Subject: four-drop hot runner manifold

We supply hot runner parts to mould makers, and several now want a manifold block for four-cavity moulds. It takes melt from the machine, keeps it hot and shares it among four nozzles so that all cavities fill alike. We expect to sell 200 a year.

The nozzles stand in one row at 80.2 mm centres, in a nozzle plate held at 50 °C. Their flat heads have a 6 mm bore and their own seal rings, and stand 22 mm above that plate. The clamp plate lies 67 mm above it. The pocket is 360 by 100 mm, centred on the row. An 80 mm wide bay leads from the middle of one long side to the supply terminals: two M5 screws, 22 mm apart, 130 mm from the row. The mould maker drills both plates to your drawing.

Our inlet bushing sits at the middle of the row. It has an M16 x 1 thread, an 8 mm bore and a flat end that seals 9.5 mm deep. The machine's nozzle pushes on it with up to 20 kN.

Melt is usually at 250 °C, 300 at most. Pressure reaches 2,000 bar at every shot, and we want two million shots. The injection rate is up to 80 cm3/s in total. Colours change often, so the manifold should hold no more than 20 cm3 of melt, have no dead corners and open for cleaning throughout.

It should be hot within 10 minutes, on one 230 V supply fused at 16 A, with a type J sensor for the controller. One fitter lifts it, so 7 kg at most.

It may cost us 1,400 euros to make. We have milling, turning, grinding, erosion, sheet metal and welding in house, and the usual founders, forges, deep-hole drillers, heat treaters, moulders and printing bureaus within reach.

# The design

**Four equal paths in one thickness**

The bar runs about 200 K hotter than the plates. At 12 x 10⁻⁶ per K, an 80 mm pitch grows by 0.19 mm, so I drill the outlets at 80 mm cold and they meet the nozzles at 80.2 when hot.

The simplest channel is one runner over the row, but then the inner outlets lie 40 mm from the inlet and the outer ones 120. That is three to one, and the cavities won't fill alike. So I divide twice. The melt goes sideways through a 14 mm link to a main runner, 80 mm each way along it, back through another 14 mm link, then 40 mm each way to an outlet. All four paths have the same lengths, bores and number of turns.

The height is given: 67 less the 22 mm nozzle heads leaves 45 for the block and whatever bears on the clamp plate. I take 36 and 9. Could the main runner lie over the branches instead of beside them? The inlet bushing seals 9.5 mm deep. With 3 mm of steel below that, an 8 mm runner has its centre at 16.5. A branch 14 mm lower is at 30.5, and the M10 thread that closes its mouth would stop half a millimetre from the nozzle face. Side by side, everything lies at mid-thickness, and the block becomes 322 x 66 mm.

The melt limit sets the bores. With 8 mm for the inlet, main runner and links, and 6 mm for branches and outlets, the channels hold 10.6 + 6.6 = 17 cm3. With 8 mm everywhere they would hold 22. At 80 cm3/s each half of the main runner takes 40 cm3/s through 0.50 cm2, or 0.8 m/s.

Two bonded plates with milled channels would give smooth bends, but the bonding is costly at 200 a year. The cost aim points to a solid bar with straight gun drillings.

**Closing the drillings without dead ends**

The main runner is drilled from one end, the links from the supply side. A single branch drilling would run over all four outlets, so its middle, between the inner outlets, would have to be filled for good, and no brush would reach the far branch. So I drill one branch from each end, as far as its inner outlet. That needs another sealed plug and set-up, but no brazing.

The six mouths need plugs that also turn the melt. Brazed plugs couldn't be removed for cleaning, and a plain screw plug would leave melt in its thread. Mine are removable H13 plugs with a ball-cut turn in the nose. The seat is honed 0.5 mm wider than the channel, so the nose keeps a 0.25 mm lip instead of a feather edge. The seat ends at the turn, since past it the honing would leave a step 0.25 mm deep that holds melt. Plugs ground to one length would stop 0.05 mm short of the block, so each shoulder is ground to its own seat until the lip is 0.02 mm off; plugs then don't swap between seats, even in one block, so each needs a mark for its own, which isn't in the model yet. A 3 mm key pin sets the angle, and a fine-thread set screw presses the shoulder on a flat land 3 mm behind the channel wall.

On an 8 mm channel the melt can act out to the land's inner edge, 8.9 mm across, so it pushes back with 200 MPa x 62 mm2 = 12.4 kN. An M12 x 1 screw at 35 Nm gives an estimated 21 kN or more. The remaining 8.6 kN on 29.4 mm2 of land is about 290 MPa, above the melt's 200. The plugs at the two outermost drops are smaller and take M10 x 1. Each plug has a thread in its back to draw it out.

Pressure comes and goes with each shot, and the worst place is the sharp crossing of link and branch. I estimate a swing from 90 to 780 MPa there. With 550 MPa endurance and 1,450 MPa strength when hot, 345/550 + 435/1,450 = 0.93. Pre-hardened P20 would save the hardening, but I estimate 1.5 for it. The block is H13 at 48 HRC, and its channel is nitrided after honing, since 0.93 leaves little margin.

**Heat from both faces**

Six kilograms of steel through 230 K takes 6 x 480 x 230 = 660 kJ. Two 1,350 W heaters give that in about 4 minutes without losses, and draw 11.7 A. Cartridge heaters in long holes would bring their leads out at the bar's ends, away from the terminals. Bought tubular heaters bend round the whole block, one in each face, so neither face runs hotter and bows the bar.

Each groove is 7.5 wide and 8 deep, with 6 mm of steel between its floor and the level of the main runner. The heater is pressed out into an undercut in both flanks and ends 2 mm below the face, clear of the last grind. Its 14 mm bend toward the terminals ends 34 mm from the row, while the block's side is at 33. A tab out to 47 mm lets the groove end straight.

Unheated ends carry the joints away from the block. Two short leads, one from each heater, share a fork at each terminal. The thermocouple's tip stands 8 mm from a branch. The earth lug has its own screw on bare steel, and a clip takes any pull on both leads.

**A hot bar between cold plates**

A titanium pad stands over each nozzle, so the clamping goes straight through and doesn't bend the bar. The pads are ground to a cold gap of about 0.10 mm, which growth closes. I estimate 15 kN a pad when hot, against 200 MPa x 28.3 mm2 = 5.7 kN of melt at a 6 mm outlet. The melt can act out to the nozzle's seal ring, though, so I need that ring's size to redo this sum before release. Each pad passes about 26 W; steel would pass over three times that.

A cupped titanium support under the inlet takes the machine nozzle's 20 kN. Its rim bears on 280 mm2, so 71 MPa.

A 6 mm dowel fixes the middle. An 8 mm dowel in an end slot stops the bar turning but lets it grow. The corner screws are M6 in 7 mm holes, with 0.5 mm of room a side. At 300 °C the bar grows 155 x 250 x 12 x 10⁻⁶ = 0.47 mm there. The screws are only snug, at 1.5 Nm, so the bar slides under their heads. Stainless sleeves hold the 22 mm under the corners.

**Making and assembling it**

The block is milled from annealed plate, gun drilled, finish-milled, hardened and ground. Then its seats are honed and its channel is nitrided, with the threads and the outside painted against it. This asks for round inside corners, straight holes from few sides and grinding stock. Plugs, pads, support and sleeves are turned and ground. Heaters, sensor, terminals, screws, pins and dowels are bought.

The heaters are pressed in before the final face grind. Plugs follow with their keys and lock screws, and the whole channel is flow-polished with them fitted, then washed. Next come heater leads, pads, sensor, earth and clip, then the centre dowel with its support. In the mould, the block goes down over end dowel and sleeves, and the corner screws, wiring, bushing and clamp plate follow.

**Check against the brief**

- Equal filling: path lengths, bores and turns are equal; the filling itself is to be tested.
- Nozzle pitch: met at 250 °C. At 300 °C the outer outlets stand about 0.06 mm off their nozzles.
- Height and pocket: met. 22 + 36 + 9 = 67 mm, less the cold gap ground off the pads; 322 mm long, and the side leads reach 43 mm from the row against 50.
- Inlet bushing and 20 kN push: thread, bore and depth fit, and the support's rim sees 71 MPa, where hot titanium grade 5 yields above 500. The bushing's seal at 2,000 bar is to be tested.
- 2,000 bar and two million shots: to be tested. The 0.93 at the crossing leaves little margin. A crack there could spray hot melt, so the channel is nitrided after honing, which costs a furnace run. Before release the gain has to be worked out and proved by pulsing a hot block. The stress in the 3.5 mm of steel between the inlet link and the centre dowel's hole must be worked out too.
- 300 °C: to be tested. The corner screws keep only about 0.03 mm of room, too little for drilled holes, so those in the block must be lengthened along the bar. The pads clamp harder than at 250, by a load still to be worked out before release.
- 80 cm3/s: 1.6 m/s in the inlet and its link, 0.8 m/s in the main runner; pressure loss to be tested.
- Melt held: met, 17 cm3 against 20.
- No dead corners: to be tested with colour changes. Every seat ends at its turn, and the slit left at a plug's lip holds at most 6.5 mm2 x 0.02 mm = 0.13 mm3.
- Cleaning throughout: met. Drawing the six plugs opens the main runner, links and both branches to a straight brush; the outlets are open at the nozzle face, and the inlet once its bushing is out.
- Hot in 10 minutes: 4 without losses; to be tested.
- Supply and sensor: met, 11.7 A against 16 on one 230 V zone, type J; the two M5 forks stand 22 mm apart, 130 mm from the row.
- Mass: met, about 6 kg against 7.
- Plate drawing: not in the model yet; it must show the nozzle plate's wire channel and holes for two dowels and four M6 screws, and the clamp plate's opening for the inlet bushing.
- 1,400 euros: not costed. The drilled bar and bought heaters serve it; the nitriding, the second drilling set-up and the fitting of each plug count against it. Quotes have to settle it.

Two more trade-offs remain. At the main runner's mouth only 2 mm of steel separates the main plug's key groove from the neighbouring lock thread, and its own lock thread from a corner screw's hole, though all of these are dry. Whether the second wall bears the lock screw's thrust is open until its stress is calculated. And changing a heater also means new connectors, insulators, leads and forks.

design.py (build123d, millimetres) builds the pieces and their assembly, and ends with product, the parts list, where each made piece names the folder of its shop programs. Its other words: bodies: what moves as one, the first standing still; joins: how the copies of a body hold; order: each copy with the way it comes from, and how far; stands: false if it is held, hung or bolted down; mounted: what a wall, door or bench holds; hosted: borne by the machine named in part_of; part_of: the larger machine; yearly: how many are made in a year; spec: the ratings, loads, sizes and flows of such a product; harnesses: wires and cables with their ends, holds and runs, cut to length.

FILE: design.py
from math import radians, tan

from build123d import *


# Block: x runs along the bar to its lower end, y to the tab, z from the nozzle face to the machine face.
LENGTH, WIDTH, THICK, CORNER = 322, 66, 36, 5
TAB_Y, TAB_TIP, TAB_SLOPE = 47, 54, 30
TAB_ROOT_R = 12  # left by the cutter
SLOT_W, SLOT_DEPTH, SLOT_X = 8.1, 5, 153.5  # slides on the end dowel, 8 m6
SLOT_R = 0.5  # no sharp root in the quench
BOLT_X, BOLT_Y, BOLT_HOLE = 153, 25.5, 7  # M6, with room for the bar to grow
PITCH = 80  # from drop to drop, cold; the nozzles stand at the hot pitch, 80.2
INLET_D, INLET_MOUTH = 16, 19
INLET_DEPTH, INLET_TAP = 9.5, 7.5  # the inlet bushing is screwed in, M16 x 1 at 70 Nm, and seals on the flat floor
FINE = 1  # pitch of all fine threads

# Heaters, one in each face, and their wiring
GROOVE_W, HEATER_SUNK = 7.5, 2
GROOVE_DEPTH, GROOVE_R = 8, 1.5
CRIMP_W, CRIMP_H, CRIMP_DEPTH = 8, 1.5, 4.5  # undercut in both flanks, into which the sheath is pressed
LOOP_X, LOOP_BACK, LOOP_FRONT, LOOP_WAIST, LOOP_R = 142.5, -25, 23.5, 20, 14  # centre line
JOG_X, JOG_SLOPE, EXIT_X = 49, 20, 11
END_W, END_H, END_Y, END_DEPTH = 5, 4, 78, 5.5
SEAL_D, CONNECTOR_Y, TERMINAL_D, TERMINAL_L = 3.5, 83, 2, 5
INSULATOR_D, INSULATOR_L, COLLAR_D, COLLAR_L, NECK_L = 4.5, 11, 5, 1, 2
CONNECTOR_D, CONNECTOR_L, CEMENT = 3, 8.5, 0.1
LEAD_D, LEAD_BEND_Y, FORK_Y, FORK_W, FORK_SLOT = 2.5, 110, 130, 9.5, 5.3
LUG_T, BARREL_W, BARREL_H, BARREL_L = 1, 4.5, 3, 3
STRANDS_D, STRANDS_PITCH = 1.8, 1.6  # room in a crimp barrel for each bared conductor of 1.5 mm2
LEAD_FREE, LEAD_SPLAY = 35, 30  # a heater lead's free length, and its angle at the fork's mouth
VOLTS, HEATER_WATTS = 230, 1350

# Melt channels; all four paths have the same length, bores and turns
LEVEL = THICK / 2
MAIN_D, MAIN_Y = 8, -14  # the inlet, the main runner, and the three links that join it to the inlet and the branches
BRANCH_D = 6  # the two branches, each drilled from its own end of the bar, and the outlets

# Deflection plugs, each in the mouth of a drilling
LIP, LIP_GAP = 0.25, 0.02  # the seat is honed wider than the channel by the nose's lip; each shoulder is ground to its own seat to leave the gap
TIGHT = 0.01  # the ground nose leaves no gap in its seat
LEDGE, LEAD_IN, PLAY = 3, 0.2, 0.2  # LEDGE of steel lies between the sealing land and the channel
LOCK_STEP, LOCK_L, LOCK_TAP, PULL_TAP = 4, 10, 12, 8
KEY_D, KEY_L, KEY_BACK, KEY_GROOVE, KEY_DEPTH, KEY_POINT = 3, 6, 3, 3.05, 20, 0.9

# Supports
PAD_D, PAD_H, PAD_EDGE, PAD_RECESS, PAD_FLOOR = 16, 9, 0.8, 8, 4  # the height is ground to the cold gap in the mould
STAND_OFF, SLEEVE_D, SUPPORT_D, EDGE = 22, 11, 30, 0.5
CUP_D, CUP_DEPTH = 22, 12  # a thin rim passes little heat
DOWEL_D, DOWEL_L, DOWEL_IN, DOWEL_DEPTH = 6, 40, 9, 10.5  # centre dowel, 6 m6 in H7
END_DOWEL_D, END_DOWEL_L, END_DOWEL_X, END_DOWEL_IN = 8, 35, 155, 3.5  # both dowels stop 1.5 short of their floors
M4, M4_PITCH, M4_CLEAR, PAD_TAP = 4, 0.7, 4.5, 5.1
M5, M5_PITCH = 5, 0.8

# Thermocouple, earth lug and the clip for their leads, on the tab's side
SENSOR_X, SENSOR_SCREW_X, EARTH_X, CLIP_X = 60, 68, 100, 130
SENSOR_SLANT, EARTH_SLANT = 50, 40  # the leads start aslant to the bar, toward the nozzle face, and leave the lock screw free
FERRULE_D, FERRULE_L, SENSOR_CABLE_D = 4, 6, 3
CLIP_D, CLIP_W, CLIP_T, CLIP_REACH = 6.4, 9, 0.5, 10
TAIL_X, TAIL_OFF = 155, 7  # where both leads enter the nozzle plate's wire channel, and how far off the block's side
SENSOR_FREE, EARTH_FREE, TAIL_FREE = 67, 23, 49  # free lengths to the clip, and from it to that plate
PROBE_D, PROBE_L, PROBE_HOLE, SIDE_TAP = 3, 22, 3.1, 8.5
WASHER_D, WASHER_HOLE, WASHER_T = 8, 4.3, 0.5


class Seat:
    """Where a plug sits: the origin is the centre of its turn, z points out of the drilling, x to its port and its key."""

    def __init__(self, d, x, y, out, port, reach):
        self.d, self.reach = d, reach  # the channel's bore, and z of the mouth
        self.place = Plane((x, y, LEVEL), x_dir=port, z_dir=out).location
        self.bore, self.land, self.end = d + 2 * LIP, d / 2 + LEDGE, reach - LOCK_L
        self.lock = d + LOCK_STEP
        self.shank = self.lock - FINE - PLAY
        self.pull = (M5, M5_PITCH) if d == MAIN_D else (M4, M4_PITCH)
        self.key = Pos(self.shank / 2, 0, self.end - KEY_BACK - KEY_L)


DROPS = [PITCH * k for k in (-1.5, -0.5, 0.5, 1.5)]
SPLITS = [-PITCH, PITCH]
SIDE_SCREWS = [(SENSOR_SCREW_X, LUG_T), (EARTH_X, LUG_T), (CLIP_X, 2 * CLIP_T)]  # x, and the thickness under the washer
BOLTS = [(x, y) for x in (-BOLT_X, BOLT_X) for y in (-BOLT_Y, BOLT_Y)]
INLET_SEAT = Seat(MAIN_D, 0, 0, out=(0, 1, 0), port=(0, 0, 1), reach=TAB_Y)
SPLITTER_SEATS = [Seat(MAIN_D, x, 0, out=(0, 1, 0), port=(x, 0, 0), reach=WIDTH / 2) for x in SPLITS]
MAIN_SEAT = Seat(MAIN_D, SPLITS[-1], MAIN_Y, out=(1, 0, 0), port=(0, 1, 0), reach=LENGTH / 2 - SPLITS[-1])
DROP_SEATS = [Seat(BRANCH_D, way * DROPS[-1], 0, out=(way, 0, 0), port=(0, 0, -1), reach=LENGTH / 2 - DROPS[-1]) for way in (1, -1)]
SIDE_SEATS, END_SEATS = [INLET_SEAT, *SPLITTER_SEATS], [MAIN_SEAT, *DROP_SEATS]
SEATS = SIDE_SEATS + END_SEATS
# Bore, y and blind end as drilled from the lower end, and the turn about z that brings a drilling to its own end
RUNNERS = [(MAIN_D, MAIN_Y, SPLITS[0], 0), (BRANCH_D, 0, DROPS[2], 0), (BRANCH_D, 0, DROPS[2], 180)]
MACHINE_FACE = Plane.XY.offset(THICK)
NOZZLE_FACE = Plane((0, 0, 0), x_dir=(-1, 0, 0), z_dir=(0, 0, -1))
TAB_SIDE = Plane((0, WIDTH / 2, THICK / 2), x_dir=(1, 0, 0), z_dir=(0, 1, 0))
LOWER_END = Plane.YZ.offset(LENGTH / 2)
FERRULE = Pos(Z=PROBE_D) * Rot(Z=SENSOR_SLANT) * Rot(Y=90)
CLIP_LOOP = Pos(0, CLIP_REACH, CLIP_D / 2 + CLIP_T) * Rot(Y=90)
UP = (Align.CENTER, Align.CENTER, Align.MIN)
DOWN = (Align.CENTER, Align.CENTER, Align.MAX)


def outline():
    root_x = TAB_TIP / 2 + (TAB_Y - WIDTH / 2) / tan(radians(TAB_SLOPE))
    half = [(LENGTH / 2 - CORNER, -WIDTH / 2), (LENGTH / 2, CORNER - WIDTH / 2), (LENGTH / 2, WIDTH / 2 - CORNER),
            (LENGTH / 2 - CORNER, WIDTH / 2), (root_x, WIDTH / 2), (TAB_TIP / 2, TAB_Y)]
    with BuildSketch() as plan:
        Polygon(*half, *[(-x, y) for x, y in reversed(half)], align=None)
        fillet(plan.vertices().filter_by(lambda v: abs(abs(v.X) - root_x) < 0.01), TAB_ROOT_R)
    return plan.face()


def heater_path(end_y=TAB_Y):
    jog_end = JOG_X + (LOOP_FRONT - LOOP_WAIST) / tan(radians(JOG_SLOPE))
    half = [(EXIT_X, end_y), (EXIT_X, LOOP_WAIST), (JOG_X, LOOP_WAIST), (jog_end, LOOP_FRONT), (LOOP_X, LOOP_FRONT), (LOOP_X, LOOP_BACK)]
    with BuildLine() as path:
        FilletPolyline(*half, *[(-x, y) for x, y in reversed(half)], radius=LOOP_R)
    return path.wire()


def heater_loop(sunk):
    """What fills the groove up to `sunk` under a face at z = 0."""
    with BuildPart() as loop:
        with BuildSketch(Plane.XZ.offset(-TAB_Y)) as section:
            with Locations((EXIT_X, -GROOVE_DEPTH)):
                Rectangle(GROOVE_W, GROOVE_DEPTH - sunk, align=(Align.CENTER, Align.MIN))
            fillet(section.vertices().group_by(Axis.Y)[0], GROOVE_R)
            with Locations((EXIT_X, -CRIMP_DEPTH)):
                Rectangle(CRIMP_W, CRIMP_H, align=(Align.CENTER, Align.MIN))
        sweep(path=heater_path())
    return loop.part


def tapped_hole(d, pitch, depth):
    Hole(d / 2, depth)
    Hole((d - pitch) / 2, depth + 1.5 * pitch)


def make_block():
    plan, groove = outline(), heater_loop(0)
    with BuildPart() as block:
        extrude(plan, THICK, dir=(0, 0, 1))
        with Locations(MACHINE_FACE, NOZZLE_FACE):
            add(groove, mode=Mode.SUBTRACT)
        with BuildSketch(MACHINE_FACE, NOZZLE_FACE):
            with PolarLocations(LENGTH / 2, 2):
                SlotCenterToCenter(LENGTH - 2 * SLOT_X, SLOT_W)
        extrude(amount=-SLOT_DEPTH, mode=Mode.SUBTRACT)
        floors = block.faces(Select.LAST).filter_by(Plane.XY).filter_by_position(Axis.Z, 0, THICK, inclusive=(False, False))
        fillet(floors.edges().filter_by(lambda e: abs(e.center().X) < LENGTH / 2 - SLOT_R), SLOT_R)
        with Locations(*BOLTS):
            Hole(BOLT_HOLE / 2)
        with Locations(MACHINE_FACE):
            CounterSinkHole(INLET_D / 2, INLET_MOUTH / 2, INLET_TAP, 90)
            Hole((INLET_D - FINE) / 2, INLET_DEPTH)
            Hole(MAIN_D / 2, THICK - LEVEL)
            with Locations(*[(x, 0) for x in DROPS]):
                tapped_hole(M4, M4_PITCH, PAD_TAP)
        # Main runner from the lower end, a branch from each end, links from the tab's side, outlets from the nozzle face
        for d, y, blind_end, turn in RUNNERS:
            with Locations(Rot(Z=turn) * LOWER_END.location * Pos(y, LEVEL)):
                Hole(d / 2, LENGTH / 2 - blind_end)
            with Locations(Rot(Z=turn) * Pos(blind_end, y, LEVEL)):
                Sphere(d / 2, mode=Mode.SUBTRACT)
        with Locations(*[TAB_SIDE * Pos(x) for x in (0, *SPLITS)]):
            Hole(MAIN_D / 2, WIDTH / 2 - MAIN_Y)
        with Locations(*[(x, 0) for x in DROPS]):
            Hole(BRANCH_D / 2, LEVEL)
        # Each plug's seat, sealing land, shank bore, lock thread and key groove
        for seat in SEATS:
            with Locations(seat.place * Pos(Z=seat.land)):
                Cylinder(seat.bore / 2, seat.land, align=DOWN, mode=Mode.SUBTRACT)
                Cone(seat.bore / 2, seat.bore / 2 + LEAD_IN, LEAD_IN, align=DOWN, mode=Mode.SUBTRACT)
            with Locations(seat.place * Pos(Z=seat.reach)):
                CounterBoreHole((seat.lock - FINE) / 2, seat.lock / 2, LOCK_TAP, seat.reach - seat.land)
                with Locations((seat.shank / 2, 0, -KEY_DEPTH)):
                    Cylinder(KEY_GROOVE / 2, KEY_DEPTH, align=UP, mode=Mode.SUBTRACT)
                    Cone(0, KEY_GROOVE / 2, KEY_POINT, align=DOWN, mode=Mode.SUBTRACT)
        Hole(DOWEL_D / 2, DOWEL_DEPTH)
        with Locations(TAB_SIDE * Pos(SENSOR_X)):
            Hole(PROBE_HOLE / 2, PROBE_L)
        with Locations(*[TAB_SIDE * Pos(x) for x, _ in SIDE_SCREWS]):
            tapped_hole(M4, M4_PITCH, SIDE_TAP)
    return block.part


def make_plug(seat):
    """Its nose turns or parts the stream; its shoulder seals on the land, pressed by the lock screw; it is drawn out by its thread"""
    nose_r, shank_r = (seat.bore + TIGHT) / 2, seat.shank / 2
    with BuildPart() as plug:
        with BuildSketch(Plane.XZ) as section:
            Polygon((0, LIP_GAP), (nose_r, LIP_GAP), (nose_r, seat.land), (shank_r, seat.land), (shank_r, seat.end - EDGE),
                    (shank_r - EDGE, seat.end), (0, seat.end), align=None)
            fillet(section.vertices().sort_by_distance((nose_r, seat.land))[0], LEAD_IN)
        revolve()
        Sphere(seat.d / 2, mode=Mode.SUBTRACT)
        if seat in SPLITTER_SEATS:
            with Locations(Plane.YZ):
                Hole(BRANCH_D / 2)
        else:
            Cylinder(seat.d / 2, seat.d, rotation=(0, 90, 0), align=UP, mode=Mode.SUBTRACT)
        with Locations(seat.key):
            Cylinder(KEY_GROOVE / 2, KEY_L, align=UP, mode=Mode.SUBTRACT)
        with Locations(seat.key, seat.key * Pos(Z=KEY_L)):
            Sphere(KEY_GROOVE / 2, mode=Mode.SUBTRACT)
        with Locations((0, 0, seat.end)):
            tapped_hole(*seat.pull, PULL_TAP)
    return plug.part


def make_pressure_pad():
    with BuildPart() as pad:
        Cylinder(PAD_D / 2, PAD_H, align=UP)
        chamfer(pad.edges().group_by(Axis.Z)[-1], PAD_EDGE)
        with Locations((0, 0, PAD_H)):
            CounterBoreHole(M4_CLEAR / 2, PAD_RECESS / 2, PAD_H - PAD_FLOOR)
    return pad.part


def make_spacer_sleeve():
    with BuildPart() as sleeve:
        Cylinder(SLEEVE_D / 2, STAND_OFF, align=UP)
        chamfer(sleeve.edges().group_by(Axis.Z)[-1], EDGE)
        Hole(BOLT_HOLE / 2)
    return sleeve.part


def make_centre_support():
    with BuildPart() as support:
        Cylinder(SUPPORT_D / 2, STAND_OFF, align=UP)
        chamfer(support.edges().group_by(Axis.Z)[-1], EDGE)
        with Locations((0, 0, STAND_OFF)):
            CounterBoreHole(DOWEL_D / 2, CUP_D / 2, CUP_DEPTH)
    return support.part


def make_heater():
    """Tubular heater as crimped into its groove, with swaged cold ends, end seals and terminal pins; coil and magnesia are left solid"""
    loop = heater_loop(HEATER_SUNK)
    exits = [Pos(x, TAB_Y, -END_DEPTH) * Rot(X=-90) for x in (-EXIT_X, EXIT_X)]
    with BuildPart() as heater:
        add(loop)
        with BuildSketch(*exits):
            RectangleRounded(END_W, END_H, EDGE)
        extrude(amount=END_Y - TAB_Y)
        with Locations(*exits):
            Cylinder(SEAL_D / 2, CONNECTOR_Y - TAB_Y, align=UP)
            Cylinder(TERMINAL_D / 2, CONNECTOR_Y + TERMINAL_L - TAB_Y, align=UP)
    return heater.part


def make_connector():
    """Butt splice: the heater's pin goes in at one end, the lead's bared strands at the other"""
    with BuildPart() as connector:
        Cylinder(CONNECTOR_D / 2, CONNECTOR_L, align=UP)
        Hole(TERMINAL_D / 2, TERMINAL_L)
        Hole(STRANDS_D / 2)
    return connector.part


def make_insulator():
    """Threaded on the lead, slid over the crimped connector and set in ceramic cement"""
    with BuildPart() as insulator:
        Cylinder(COLLAR_D / 2, COLLAR_L, align=UP)
        Cylinder(INSULATOR_D / 2, INSULATOR_L - NECK_L, align=UP)
        Cylinder(SEAL_D / 2, INSULATOR_L, align=UP)
        Hole((CONNECTOR_D + CEMENT) / 2, CONNECTOR_L)
        Hole((LEAD_D + CEMENT) / 2)
    return insulator.part


def make_lug(width, hole, leads=1, fork=False):
    """Crimp terminal: its eye at the origin, its barrel toward -y."""
    with BuildPart() as lug:
        with BuildSketch():
            Circle(width / 2)
            Rectangle(BARREL_W, width / 2 + BARREL_L, align=(Align.CENTER, Align.MAX))
            if fork:
                Rectangle(width, width / 2, align=(Align.CENTER, Align.MIN))
                Rectangle(hole, width, align=(Align.CENTER, Align.MIN), mode=Mode.SUBTRACT)
            Circle(hole / 2, mode=Mode.SUBTRACT)
        extrude(amount=LUG_T)
        with BuildSketch(Plane.XZ.offset(width / 2)):
            RectangleRounded(BARREL_W, BARREL_H, LUG_T, align=(Align.CENTER, Align.MIN))
        extrude(amount=BARREL_L)
        with BuildSketch(Plane.XZ.offset(width / 2)):
            with Locations((0, BARREL_H / 2)), GridLocations(STRANDS_PITCH, 0, leads, 1):
                Circle(STRANDS_D / 2)
        extrude(amount=BARREL_L, mode=Mode.SUBTRACT)
    return lug.part


def make_thermocouple():
    """Reads the steel beside a branch; a ferrule on its head is crimped on the cable's steel braid"""
    reach = SENSOR_SCREW_X - SENSOR_X
    with BuildPart() as sensor:
        with BuildSketch():
            with Locations((reach / 2, 0)):
                SlotCenterToCenter(reach, 2 * M4)
            with Locations((reach, 0)):
                Circle(M4_CLEAR / 2, mode=Mode.SUBTRACT)
        extrude(amount=LUG_T)
        Cylinder(PROBE_D / 2, PROBE_L, align=DOWN)
        chamfer(sensor.edges().group_by(Axis.Z)[0], EDGE)
        Cylinder(PROBE_D, 2 * PROBE_D, align=UP)
        with Locations(FERRULE):
            Cylinder(FERRULE_D / 2, FERRULE_L, align=UP)
    return sensor.part


def make_lead_clip():
    """Bare steel P-clip as screwed shut, its loop along x"""
    with BuildPart() as clip:
        with BuildSketch():
            Circle(CLIP_W / 2)
            Rectangle(CLIP_W, CLIP_REACH, align=(Align.CENTER, Align.MIN))
        extrude(amount=2 * CLIP_T)
        Hole(WASHER_HOLE / 2)
        with Locations(CLIP_LOOP):
            Cylinder(CLIP_D / 2 + CLIP_T, CLIP_W)
            Hole(CLIP_D / 2)
    return clip.part


def make_cap_screw(d, length, head_d, socket):
    with BuildPart() as screw:
        Cylinder(head_d / 2, d, align=UP)
        Cylinder(d / 2, length, align=DOWN)
        ends = screw.edges().group_by(Axis.Z)
        chamfer(ends[0] + ends[-1], d / 10)
        with BuildSketch(Plane.XY.offset(d)):
            RegularPolygon(socket / 2, 6, major_radius=False)
        extrude(amount=-0.55 * d, mode=Mode.SUBTRACT)
    return screw.part


def make_lock_screw(d):
    """Flat-pointed set screw"""
    with BuildPart() as screw:
        Cylinder(d / 2, LOCK_L, align=DOWN)
        chamfer(screw.edges().group_by(Axis.Z)[0], 0.15 * d)
        chamfer(screw.edges().group_by(Axis.Z)[-1], EDGE)
        with BuildSketch():
            RegularPolygon(d / 4, 6, major_radius=False)
        extrude(amount=-0.4 * d, mode=Mode.SUBTRACT)
    return screw.part


def make_lock_washer():
    """As fitted, without its teeth"""
    with BuildPart() as washer:
        Cylinder(WASHER_D / 2, WASHER_T, align=UP)
        Hole(WASHER_HOLE / 2)
    return washer.part


def make_dowel(d, length):
    with BuildPart() as dowel:
        Cylinder(d / 2, length, align=UP)
        chamfer(dowel.edges().filter_by(GeomType.CIRCLE), d / 10)
    return dowel.part


UPRIGHT = Plane((0, 0, LENGTH / 2), x_dir=(0, 0, -1), z_dir=(0, -1, 0)).location
FRONT, REAR, SIDE = (UPRIGHT * face.location for face in (MACHINE_FACE, NOZZLE_FACE, TAB_SIDE))
CONNECTORS = [face * Pos(x, CONNECTOR_Y, -END_DEPTH) * Rot(X=-90) for face, way in ((FRONT, 1), (REAR, -1)) for x in (-way * EXIT_X, way * EXIT_X)]
FORKS = [UPRIGHT * Pos(x + BARREL_H / 2, FORK_Y, THICK / 2) * Rot(Y=-90) for x in (-EXIT_X, EXIT_X)]
SENSOR, EARTH, CLIP = SIDE * Pos(SENSOR_X), SIDE * Pos(EARTH_X) * Rot(Z=90 + EARTH_SLANT), SIDE * Pos(CLIP_X)

if __name__ == "__main__":
    splitter_plug, drop_plug = make_plug(SPLITTER_SEATS[0]), make_plug(DROP_SEATS[0])
    key_pin, lock_screw, drop_lock_screw = make_dowel(KEY_D, KEY_L), make_lock_screw(MAIN_SEAT.lock), make_lock_screw(DROP_SEATS[0].lock)
    heater, connector, insulator, fork = make_heater(), make_connector(), make_insulator(), make_lug(FORK_W, FORK_SLOT, leads=2, fork=True)
    pad, sleeve, washer = make_pressure_pad(), make_spacer_sleeve(), make_lock_washer()
    small_screw, corner_screw = make_cap_screw(M4, 8, 7, 3), make_cap_screw(6, 70, 10, 5)
    assembly = Compound(children=[
        UPRIGHT * make_block(),  # Block-1
        UPRIGHT * INLET_SEAT.place * make_plug(INLET_SEAT),  # Inlet plug-1
        *[UPRIGHT * seat.place * splitter_plug for seat in SPLITTER_SEATS],  # Splitter plug
        UPRIGHT * MAIN_SEAT.place * make_plug(MAIN_SEAT),  # Main plug-1
        *[UPRIGHT * seat.place * drop_plug for seat in DROP_SEATS],  # Drop plug
        *[UPRIGHT * seat.place * seat.key * key_pin for seat in SEATS],  # Key pin
        *[UPRIGHT * seat.place * Pos(Z=seat.reach) * lock_screw for seat in (*SIDE_SEATS, MAIN_SEAT)],  # Lock screw
        *[UPRIGHT * seat.place * Pos(Z=seat.reach) * drop_lock_screw for seat in DROP_SEATS],  # Drop lock screw
        *[face * heater for face in (FRONT, REAR)],  # Heater
        *[place * connector for place in CONNECTORS],  # Connector
        *[place * insulator for place in CONNECTORS],  # Insulator
        *[place * fork for place in FORKS],  # Fork terminal
        *[FRONT * Pos(x) * pad for x in DROPS],  # Pressure pad
        *[FRONT * Pos(x, 0, PAD_FLOOR) * small_screw for x in DROPS],  # Pad screw
        SENSOR * make_thermocouple(),  # Thermocouple-1
        SIDE * Pos(SENSOR_SCREW_X, 0, LUG_T + WASHER_T) * small_screw,  # Sensor screw-1
        EARTH * make_lug(2 * M4, M4_CLEAR),  # Earth lug-1
        EARTH * Pos(Z=LUG_T + WASHER_T) * small_screw,  # Earth screw-1
        CLIP * make_lead_clip(),  # Lead clip-1
        CLIP * Pos(Z=2 * CLIP_T + WASHER_T) * small_screw,  # Clip screw-1
        *[SIDE * Pos(x, 0, under) * washer for x, under in SIDE_SCREWS],  # Lock washer
        REAR * Pos(Z=-DOWEL_IN) * make_dowel(DOWEL_D, DOWEL_L),  # Centre dowel-1
        REAR * make_centre_support(),  # Centre support-1
        REAR * Pos(-END_DOWEL_X, 0, -END_DOWEL_IN) * make_dowel(END_DOWEL_D, END_DOWEL_L),  # End dowel-1
        *[REAR * Pos(x, y) * sleeve for x, y in BOLTS],  # Spacer sleeve
        *[FRONT * Pos(x, y) * corner_screw for x, y in BOLTS],  # Corner screw
    ])


def copies(name, count):
    return [f"{name}-{k + 1}" for k in range(count)]


def spot(place, x=0, y=0, z=0):
    return list((place * Pos(x, y, z)).position)


def lock_screw_entry(d):
    return {"bought": f"DIN 913 set screw M{d}x{FINE} x {LOCK_L}, 45H", "material": "alloy steel 42CrMo4", "finish": "blackened steel",
            "threads": [{"male": True, "d": d, "pitch": FINE, "from": [0, 0, 0], "to": [0, 0, -LOCK_L]}]}


def fit_plug(plug, key_pin, seat):
    """The pin is laid in the plug's pocket with paste. It enters its groove long before the nose grips."""
    out, port = (list((UPRIGHT * seat.place * step).position - (UPRIGHT * seat.place).position) for step in (Pos(Z=1), Pos(X=1)))
    return [{"group": f"keyed {plug}", "steps": [{"put": [plug]}, {"put": [key_pin], "from": port, "travel": 10}]},
            {"put": [f"@keyed {plug}"], "from": out, "travel": seat.reach + 10}]


def screw_to_side(*stack):
    return [{"put": [copy], "from": TO_TAB, "travel": 40} for copy in stack]


def heading(place, x=0, y=0, z=0):
    return list(Vector(spot(place, x, y, z)) - place.position)


def lug_end(copy, place, width, side=0):
    """Where a lead leaves a lug's barrel; side is -1 and 1 for two that share it."""
    mouth = place * Pos(side * STRANDS_PITCH / 2, -width / 2 - BARREL_L, BARREL_H / 2) * Rot(Z=side * LEAD_SPLAY)
    return {"drawn": copy, "at": spot(mouth), "out": heading(mouth, y=-1)}


def heater_harness(name, net, pole):
    """One pole of the supply: a lead from each heater runs straight out, then aslant into the same fork; its knee is rounded"""
    fork, ends, runs, wires = f"Fork terminal-{pole + 1}", {}, [], []
    for face, heater, k, side in (("front", "Heater-1", pole, 1), ("rear", "Heater-2", pole + 2, -1)):
        pin, barrel = f"{face} heater", f"fork {face}"
        ends[pin] = {"on": heater, "by": "splice", "drawn": f"Connector-{k + 1}", "at": spot(CONNECTORS[k], z=CONNECTOR_L), "out": TO_TAB, "along": TO_TAB}
        ends[barrel] = {"on": fork, "by": "fork M5", **lug_end(fork, FORKS[pole], FORK_W, side), "after": fork, "fitted_in_place": True}
        runs.append({"via": [pin, LEAD_FREE, spot(CONNECTORS[k], z=LEAD_BEND_Y - CONNECTOR_Y), barrel], "dressed": True})
        wires.append([net, f"{barrel}.1", f"{pin}.1", HEATER_WIRE, round(HEATER_WATTS / VOLTS, 1)])
    return {"name": name, "after": "Connector-4", "ends": ends, "runs": runs, "wires": wires}


def side_harness():
    """Sensor cable and earth lead share a glass sleeve, which lines the clip and takes them past the block's edge"""
    ferrule = SENSOR * FERRULE
    return {
        "name": "Sensor and earth", "after": "Earth screw-1",
        "ends": {"sensor": {"on": "Thermocouple-1", "by": "lead", "at": spot(ferrule, z=FERRULE_L), "out": heading(ferrule, z=1)},
                 "earth": {"on": "Earth screw-1", "by": "ring M4", **lug_end("Earth lug-1", EARTH, 2 * M4)},
                 # Both are supplied 2 m long and cut at the mould's socket; they are drawn only as far as the nozzle plate
                 "mould": {"by": "open", "at": spot(SIDE, TAIL_X, THICK / 2 + STAND_OFF, TAIL_OFF), "out": TO_FRONT}},
        "holds": {"clip": {"by": "Lead clip-1", "at": spot(CLIP * CLIP_LOOP, z=EDGE - CLIP_W / 2), "along": TO_FOOT, "after": "Clip screw-1"}},
        "runs": [["sensor", SENSOR_FREE, "clip"], ["earth", EARTH_FREE, "clip"], {"via": ["clip", TAIL_FREE, "mould"], "cover": "white sleeve"}],
        "wires": [["PE", "earth.1", "mould.3", EARTH_WIRE]],
        "cables": [{"kind": SENSOR_CABLE, "d": SENSOR_CABLE_D, "from": "sensor", "to": "mould",
                    "cores": [["TC+", "1", "1", "black", 0], ["TC-", "2", "2", "white", 0]]}],  # iron and constantan, IEC 60584-3
    }


HEATER_WIRE = "1.5 mm2 white PTFE glass 600 V"  # nickel-plated copper, 250 C; the heaters' cold ends keep it 44 off the block
EARTH_WIRE = "1.5 mm2 green-yellow mica glass"  # nickel-clad copper, 450 C, since it lies on the block
SENSOR_CABLE = "2x0.22 type J thermocouple cable, glass and steel braid"  # 400 C; the braid screens it, earthed at the probe only
MELT_BAR = 2000
PLUGS = ["Inlet plug-1", *copies("Splitter plug", 2), "Main plug-1", *copies("Drop plug", 2)]
TO_FRONT, TO_REAR, TO_TAB, TO_FOOT, TO_HEAD = [0, -1, 0], [0, 1, 0], [1, 0, 0], [0, 0, -1], [0, 0, 1]
product = {
    "name": "Four-drop hot runner manifold",
    "yearly": 200,
    "part_of": "injection mould",
    "pieces": {
        # Hardened to 48 HRC and nitrided in the channel, since the melt's pressure comes and goes with every shot
        "Block": {"folder": "block", "material": "tool steel H13", "finish": "#cdccc4 ground steel"},
        "Inlet plug": {"folder": "inlet_plug", "material": "tool steel H13", "finish": "steel"},
        "Splitter plug": {"folder": "splitter_plug", "material": "tool steel H13", "finish": "steel"},
        "Main plug": {"folder": "main_plug", "material": "tool steel H13", "finish": "steel"},
        "Drop plug": {"folder": "drop_plug", "material": "tool steel H13", "finish": "steel"},
        "Pressure pad": {"folder": "pressure_pad", "material": "titanium grade 5", "finish": "#eeede6 ground titanium"},
        "Centre support": {"folder": "centre_support", "material": "titanium grade 5", "finish": "titanium"},
        "Spacer sleeve": {"folder": "spacer_sleeve", "material": "stainless steel 303", "finish": "stainless steel"},
        "Heater": {"bought": f"tubular heater {VOLTS} V {HEATER_WATTS} W", "material": "stainless steel 304", "finish": "#56544f oxidised steel", "grams": 170},
        "Connector": {"bought": "nickel crimp splice for 1.5 mm2", "material": "nickel alloy 200", "finish": "nickel"},
        "Insulator": {"bought": "ceramic insulating sleeve", "material": "ceramic steatite", "finish": "#dedcd4 ceramic", "grams": 0.3},
        "Fork terminal": {"bought": "nickel fork terminal M5 for 2 x 1.5 mm2", "material": "nickel alloy 200", "finish": "nickel"},
        "Thermocouple": {"bought": "thermocouple type J, ungrounded, 3 mm probe with fixing tab and 2 m lead", "material": "stainless steel 304", "finish": "stainless steel", "grams": 4},
        "Earth lug": {"bought": "nickel ring terminal M4 for 1.5 mm2", "material": "nickel alloy 200", "finish": "nickel"},
        "Lead clip": {"bought": f"P-clip {CLIP_D} x {CLIP_W} for M4, stainless, unlined", "material": "stainless steel 304", "finish": "stainless steel"},
        "Lock screw": lock_screw_entry(MAIN_SEAT.lock),  # 35 Nm on paste: the land keeps 290 MPa against the melt's 200
        "Drop lock screw": lock_screw_entry(DROP_SEATS[0].lock),  # 20 Nm on paste, likewise
        "Key pin": {"bought": "ISO2338 3x6"},
        "Lock washer": {"bought": "DIN 6798 serrated lock washer A4.3", "material": "spring steel", "finish": "steel"},
        "Centre dowel": {"bought": "ISO2338 6x40"},
        "End dowel": {"bought": "ISO2338 8x35"},
        "Pad screw": {"bought": "ISO4762 M4x8", "finish": "stainless steel"},
        "Sensor screw": {"bought": "ISO4762 M4x8", "finish": "blackened steel"},
        "Earth screw": {"bought": "ISO4762 M4x8", "finish": "blackened steel"},
        "Clip screw": {"bought": "ISO4762 M4x8", "finish": "blackened steel"},
        # Class 12.9; only 1.5 Nm, with paste under the heads, so that the bar slides under them as it grows
        "Corner screw": {"bought": "ISO4762 M6x70", "finish": "blackened steel", "hosted": True},
    },
    "bodies": {"manifold": ["Block-1"]},
    "joins": [
        *[[copy, "Block-1", "press"] for copy in PLUGS],
        # Both are tap-in fits, H7/m6, which the nozzle plate keeps in place
        ["Centre dowel-1", "Block-1", "press"], ["Centre support-1", "Centre dowel-1", "press"],
        *[[copy, "Block-1", "crimp"] for copy in copies("Heater", 2)],
        *[[copy, f"Heater-{k // 2 + 1}", "crimp"] for k, copy in enumerate(copies("Connector", 4))],
        *[[insulator, connector, "glue"] for insulator, connector in zip(copies("Insulator", 4), copies("Connector", 4))],  # ceramic cement
    ],
    # Each fork terminal is crimped on a lead from each heater, so they run in parallel.
    # Switch, 16 A fuse and overheat cut-out are in the mould's controller; the closed, earthed mould guards forks and block.
    "harnesses": [heater_harness("Line", "L", 0), heater_harness("Neutral", "N", 1), side_harness()],
    "order": [
        {"put": ["Block-1"]},
        # Each heater goes in slim and is pressed out into the undercut before the faces get their last grind
        {"put": ["Heater-1"], "from": TO_FRONT, "travel": 20},
        {"put": ["Heater-2"], "from": TO_REAR, "travel": 20},
        *[step for fitted in zip(PLUGS, copies("Key pin", 6), SEATS) for step in fit_plug(*fitted)],
        # The lock screws drive the plugs home. Then the whole channel is flow-polished, inlet to outlets.
        {"put": copies("Lock screw", 3), "from": TO_TAB, "travel": 30},
        {"put": ["Lock screw-4", "Drop lock screw-1"], "from": TO_FOOT, "travel": 20},
        {"put": ["Drop lock screw-2"], "from": TO_HEAD, "travel": 20},
        # Each connector comes crimped on its lead. The insulators go on over the straight leads, which are then bent, trimmed and crimped in the forks.
        {"put": copies("Connector", 4), "from": TO_TAB, "travel": 20},
        {"put": copies("Insulator", 4), "from": TO_TAB, "travel": 20},
        {"put": copies("Fork terminal", 2), "from": TO_TAB, "travel": 20},
        {"put": copies("Pressure pad", 4), "from": TO_FRONT, "travel": 20},
        {"put": copies("Pad screw", 4), "from": TO_FRONT, "travel": 20},
        *screw_to_side("Thermocouple-1", "Lock washer-1", "Sensor screw-1"),
        *screw_to_side("Earth lug-1", "Lock washer-2", "Earth screw-1"),  # on bare steel, with nothing else under this screw
        # The glass sleeve is pushed over both leads, and the clip is closed round it.
        *screw_to_side("Lead clip-1", "Lock washer-3", "Clip screw-1"),
        # End dowel and sleeves are stood on the nozzle plate, and the block is lowered onto them
        {"put": ["Centre dowel-1", "End dowel-1"], "from": TO_REAR, "travel": 20},
        {"put": ["Centre support-1"] + copies("Spacer sleeve", 4), "from": TO_REAR, "travel": 40},
        {"put": copies("Corner screw", 4), "from": TO_FRONT, "travel": 80},
    ],
    "stands": False,
    "mounted": [*copies("Corner screw", 4), *copies("Spacer sleeve", 4), "Centre support-1", "End dowel-1",  # by the nozzle plate
                *copies("Fork terminal", 2)],  # under the M5 screws of the mould's ceramic terminal block
    "spec": {
        "size": [168, 79, LENGTH], "grams": 6000, "volts": VOLTS, "watts": 2 * HEATER_WATTS, "hot": {"Heater-1": 350, "Heater-2": 350},
        "mates": [
            ["Block-1", "M16x1", spot(FRONT), TO_FRONT],
            *[["Block-1", "flat nozzle seat, bore 6", spot(UPRIGHT, x), TO_REAR] for x in DROPS],
            ["Centre dowel-1", "dowel 6 m6"], ["End dowel-1", "dowel 8 m6"], ["Corner screw-1", "M6"],
        ],
        "flows": [{"of": "polymer melt", "bar": MELT_BAR, "in": spot(FRONT, z=-INLET_DEPTH - 1), "out": spot(UPRIGHT, x, 0, 1), "bore": BRANCH_D} for x in DROPS],
        # Hot, each pad also presses 15 kN straight through the block onto its nozzle, which belongs to the mould; left out here
        "loads": [{"in": "Block-1", "bar": MELT_BAR},
                  {"on": "Block-1", "newtons": 20000, "way": TO_REAR, "at": spot(FRONT, z=-INLET_DEPTH)}],  # the machine nozzle's push
    },
}
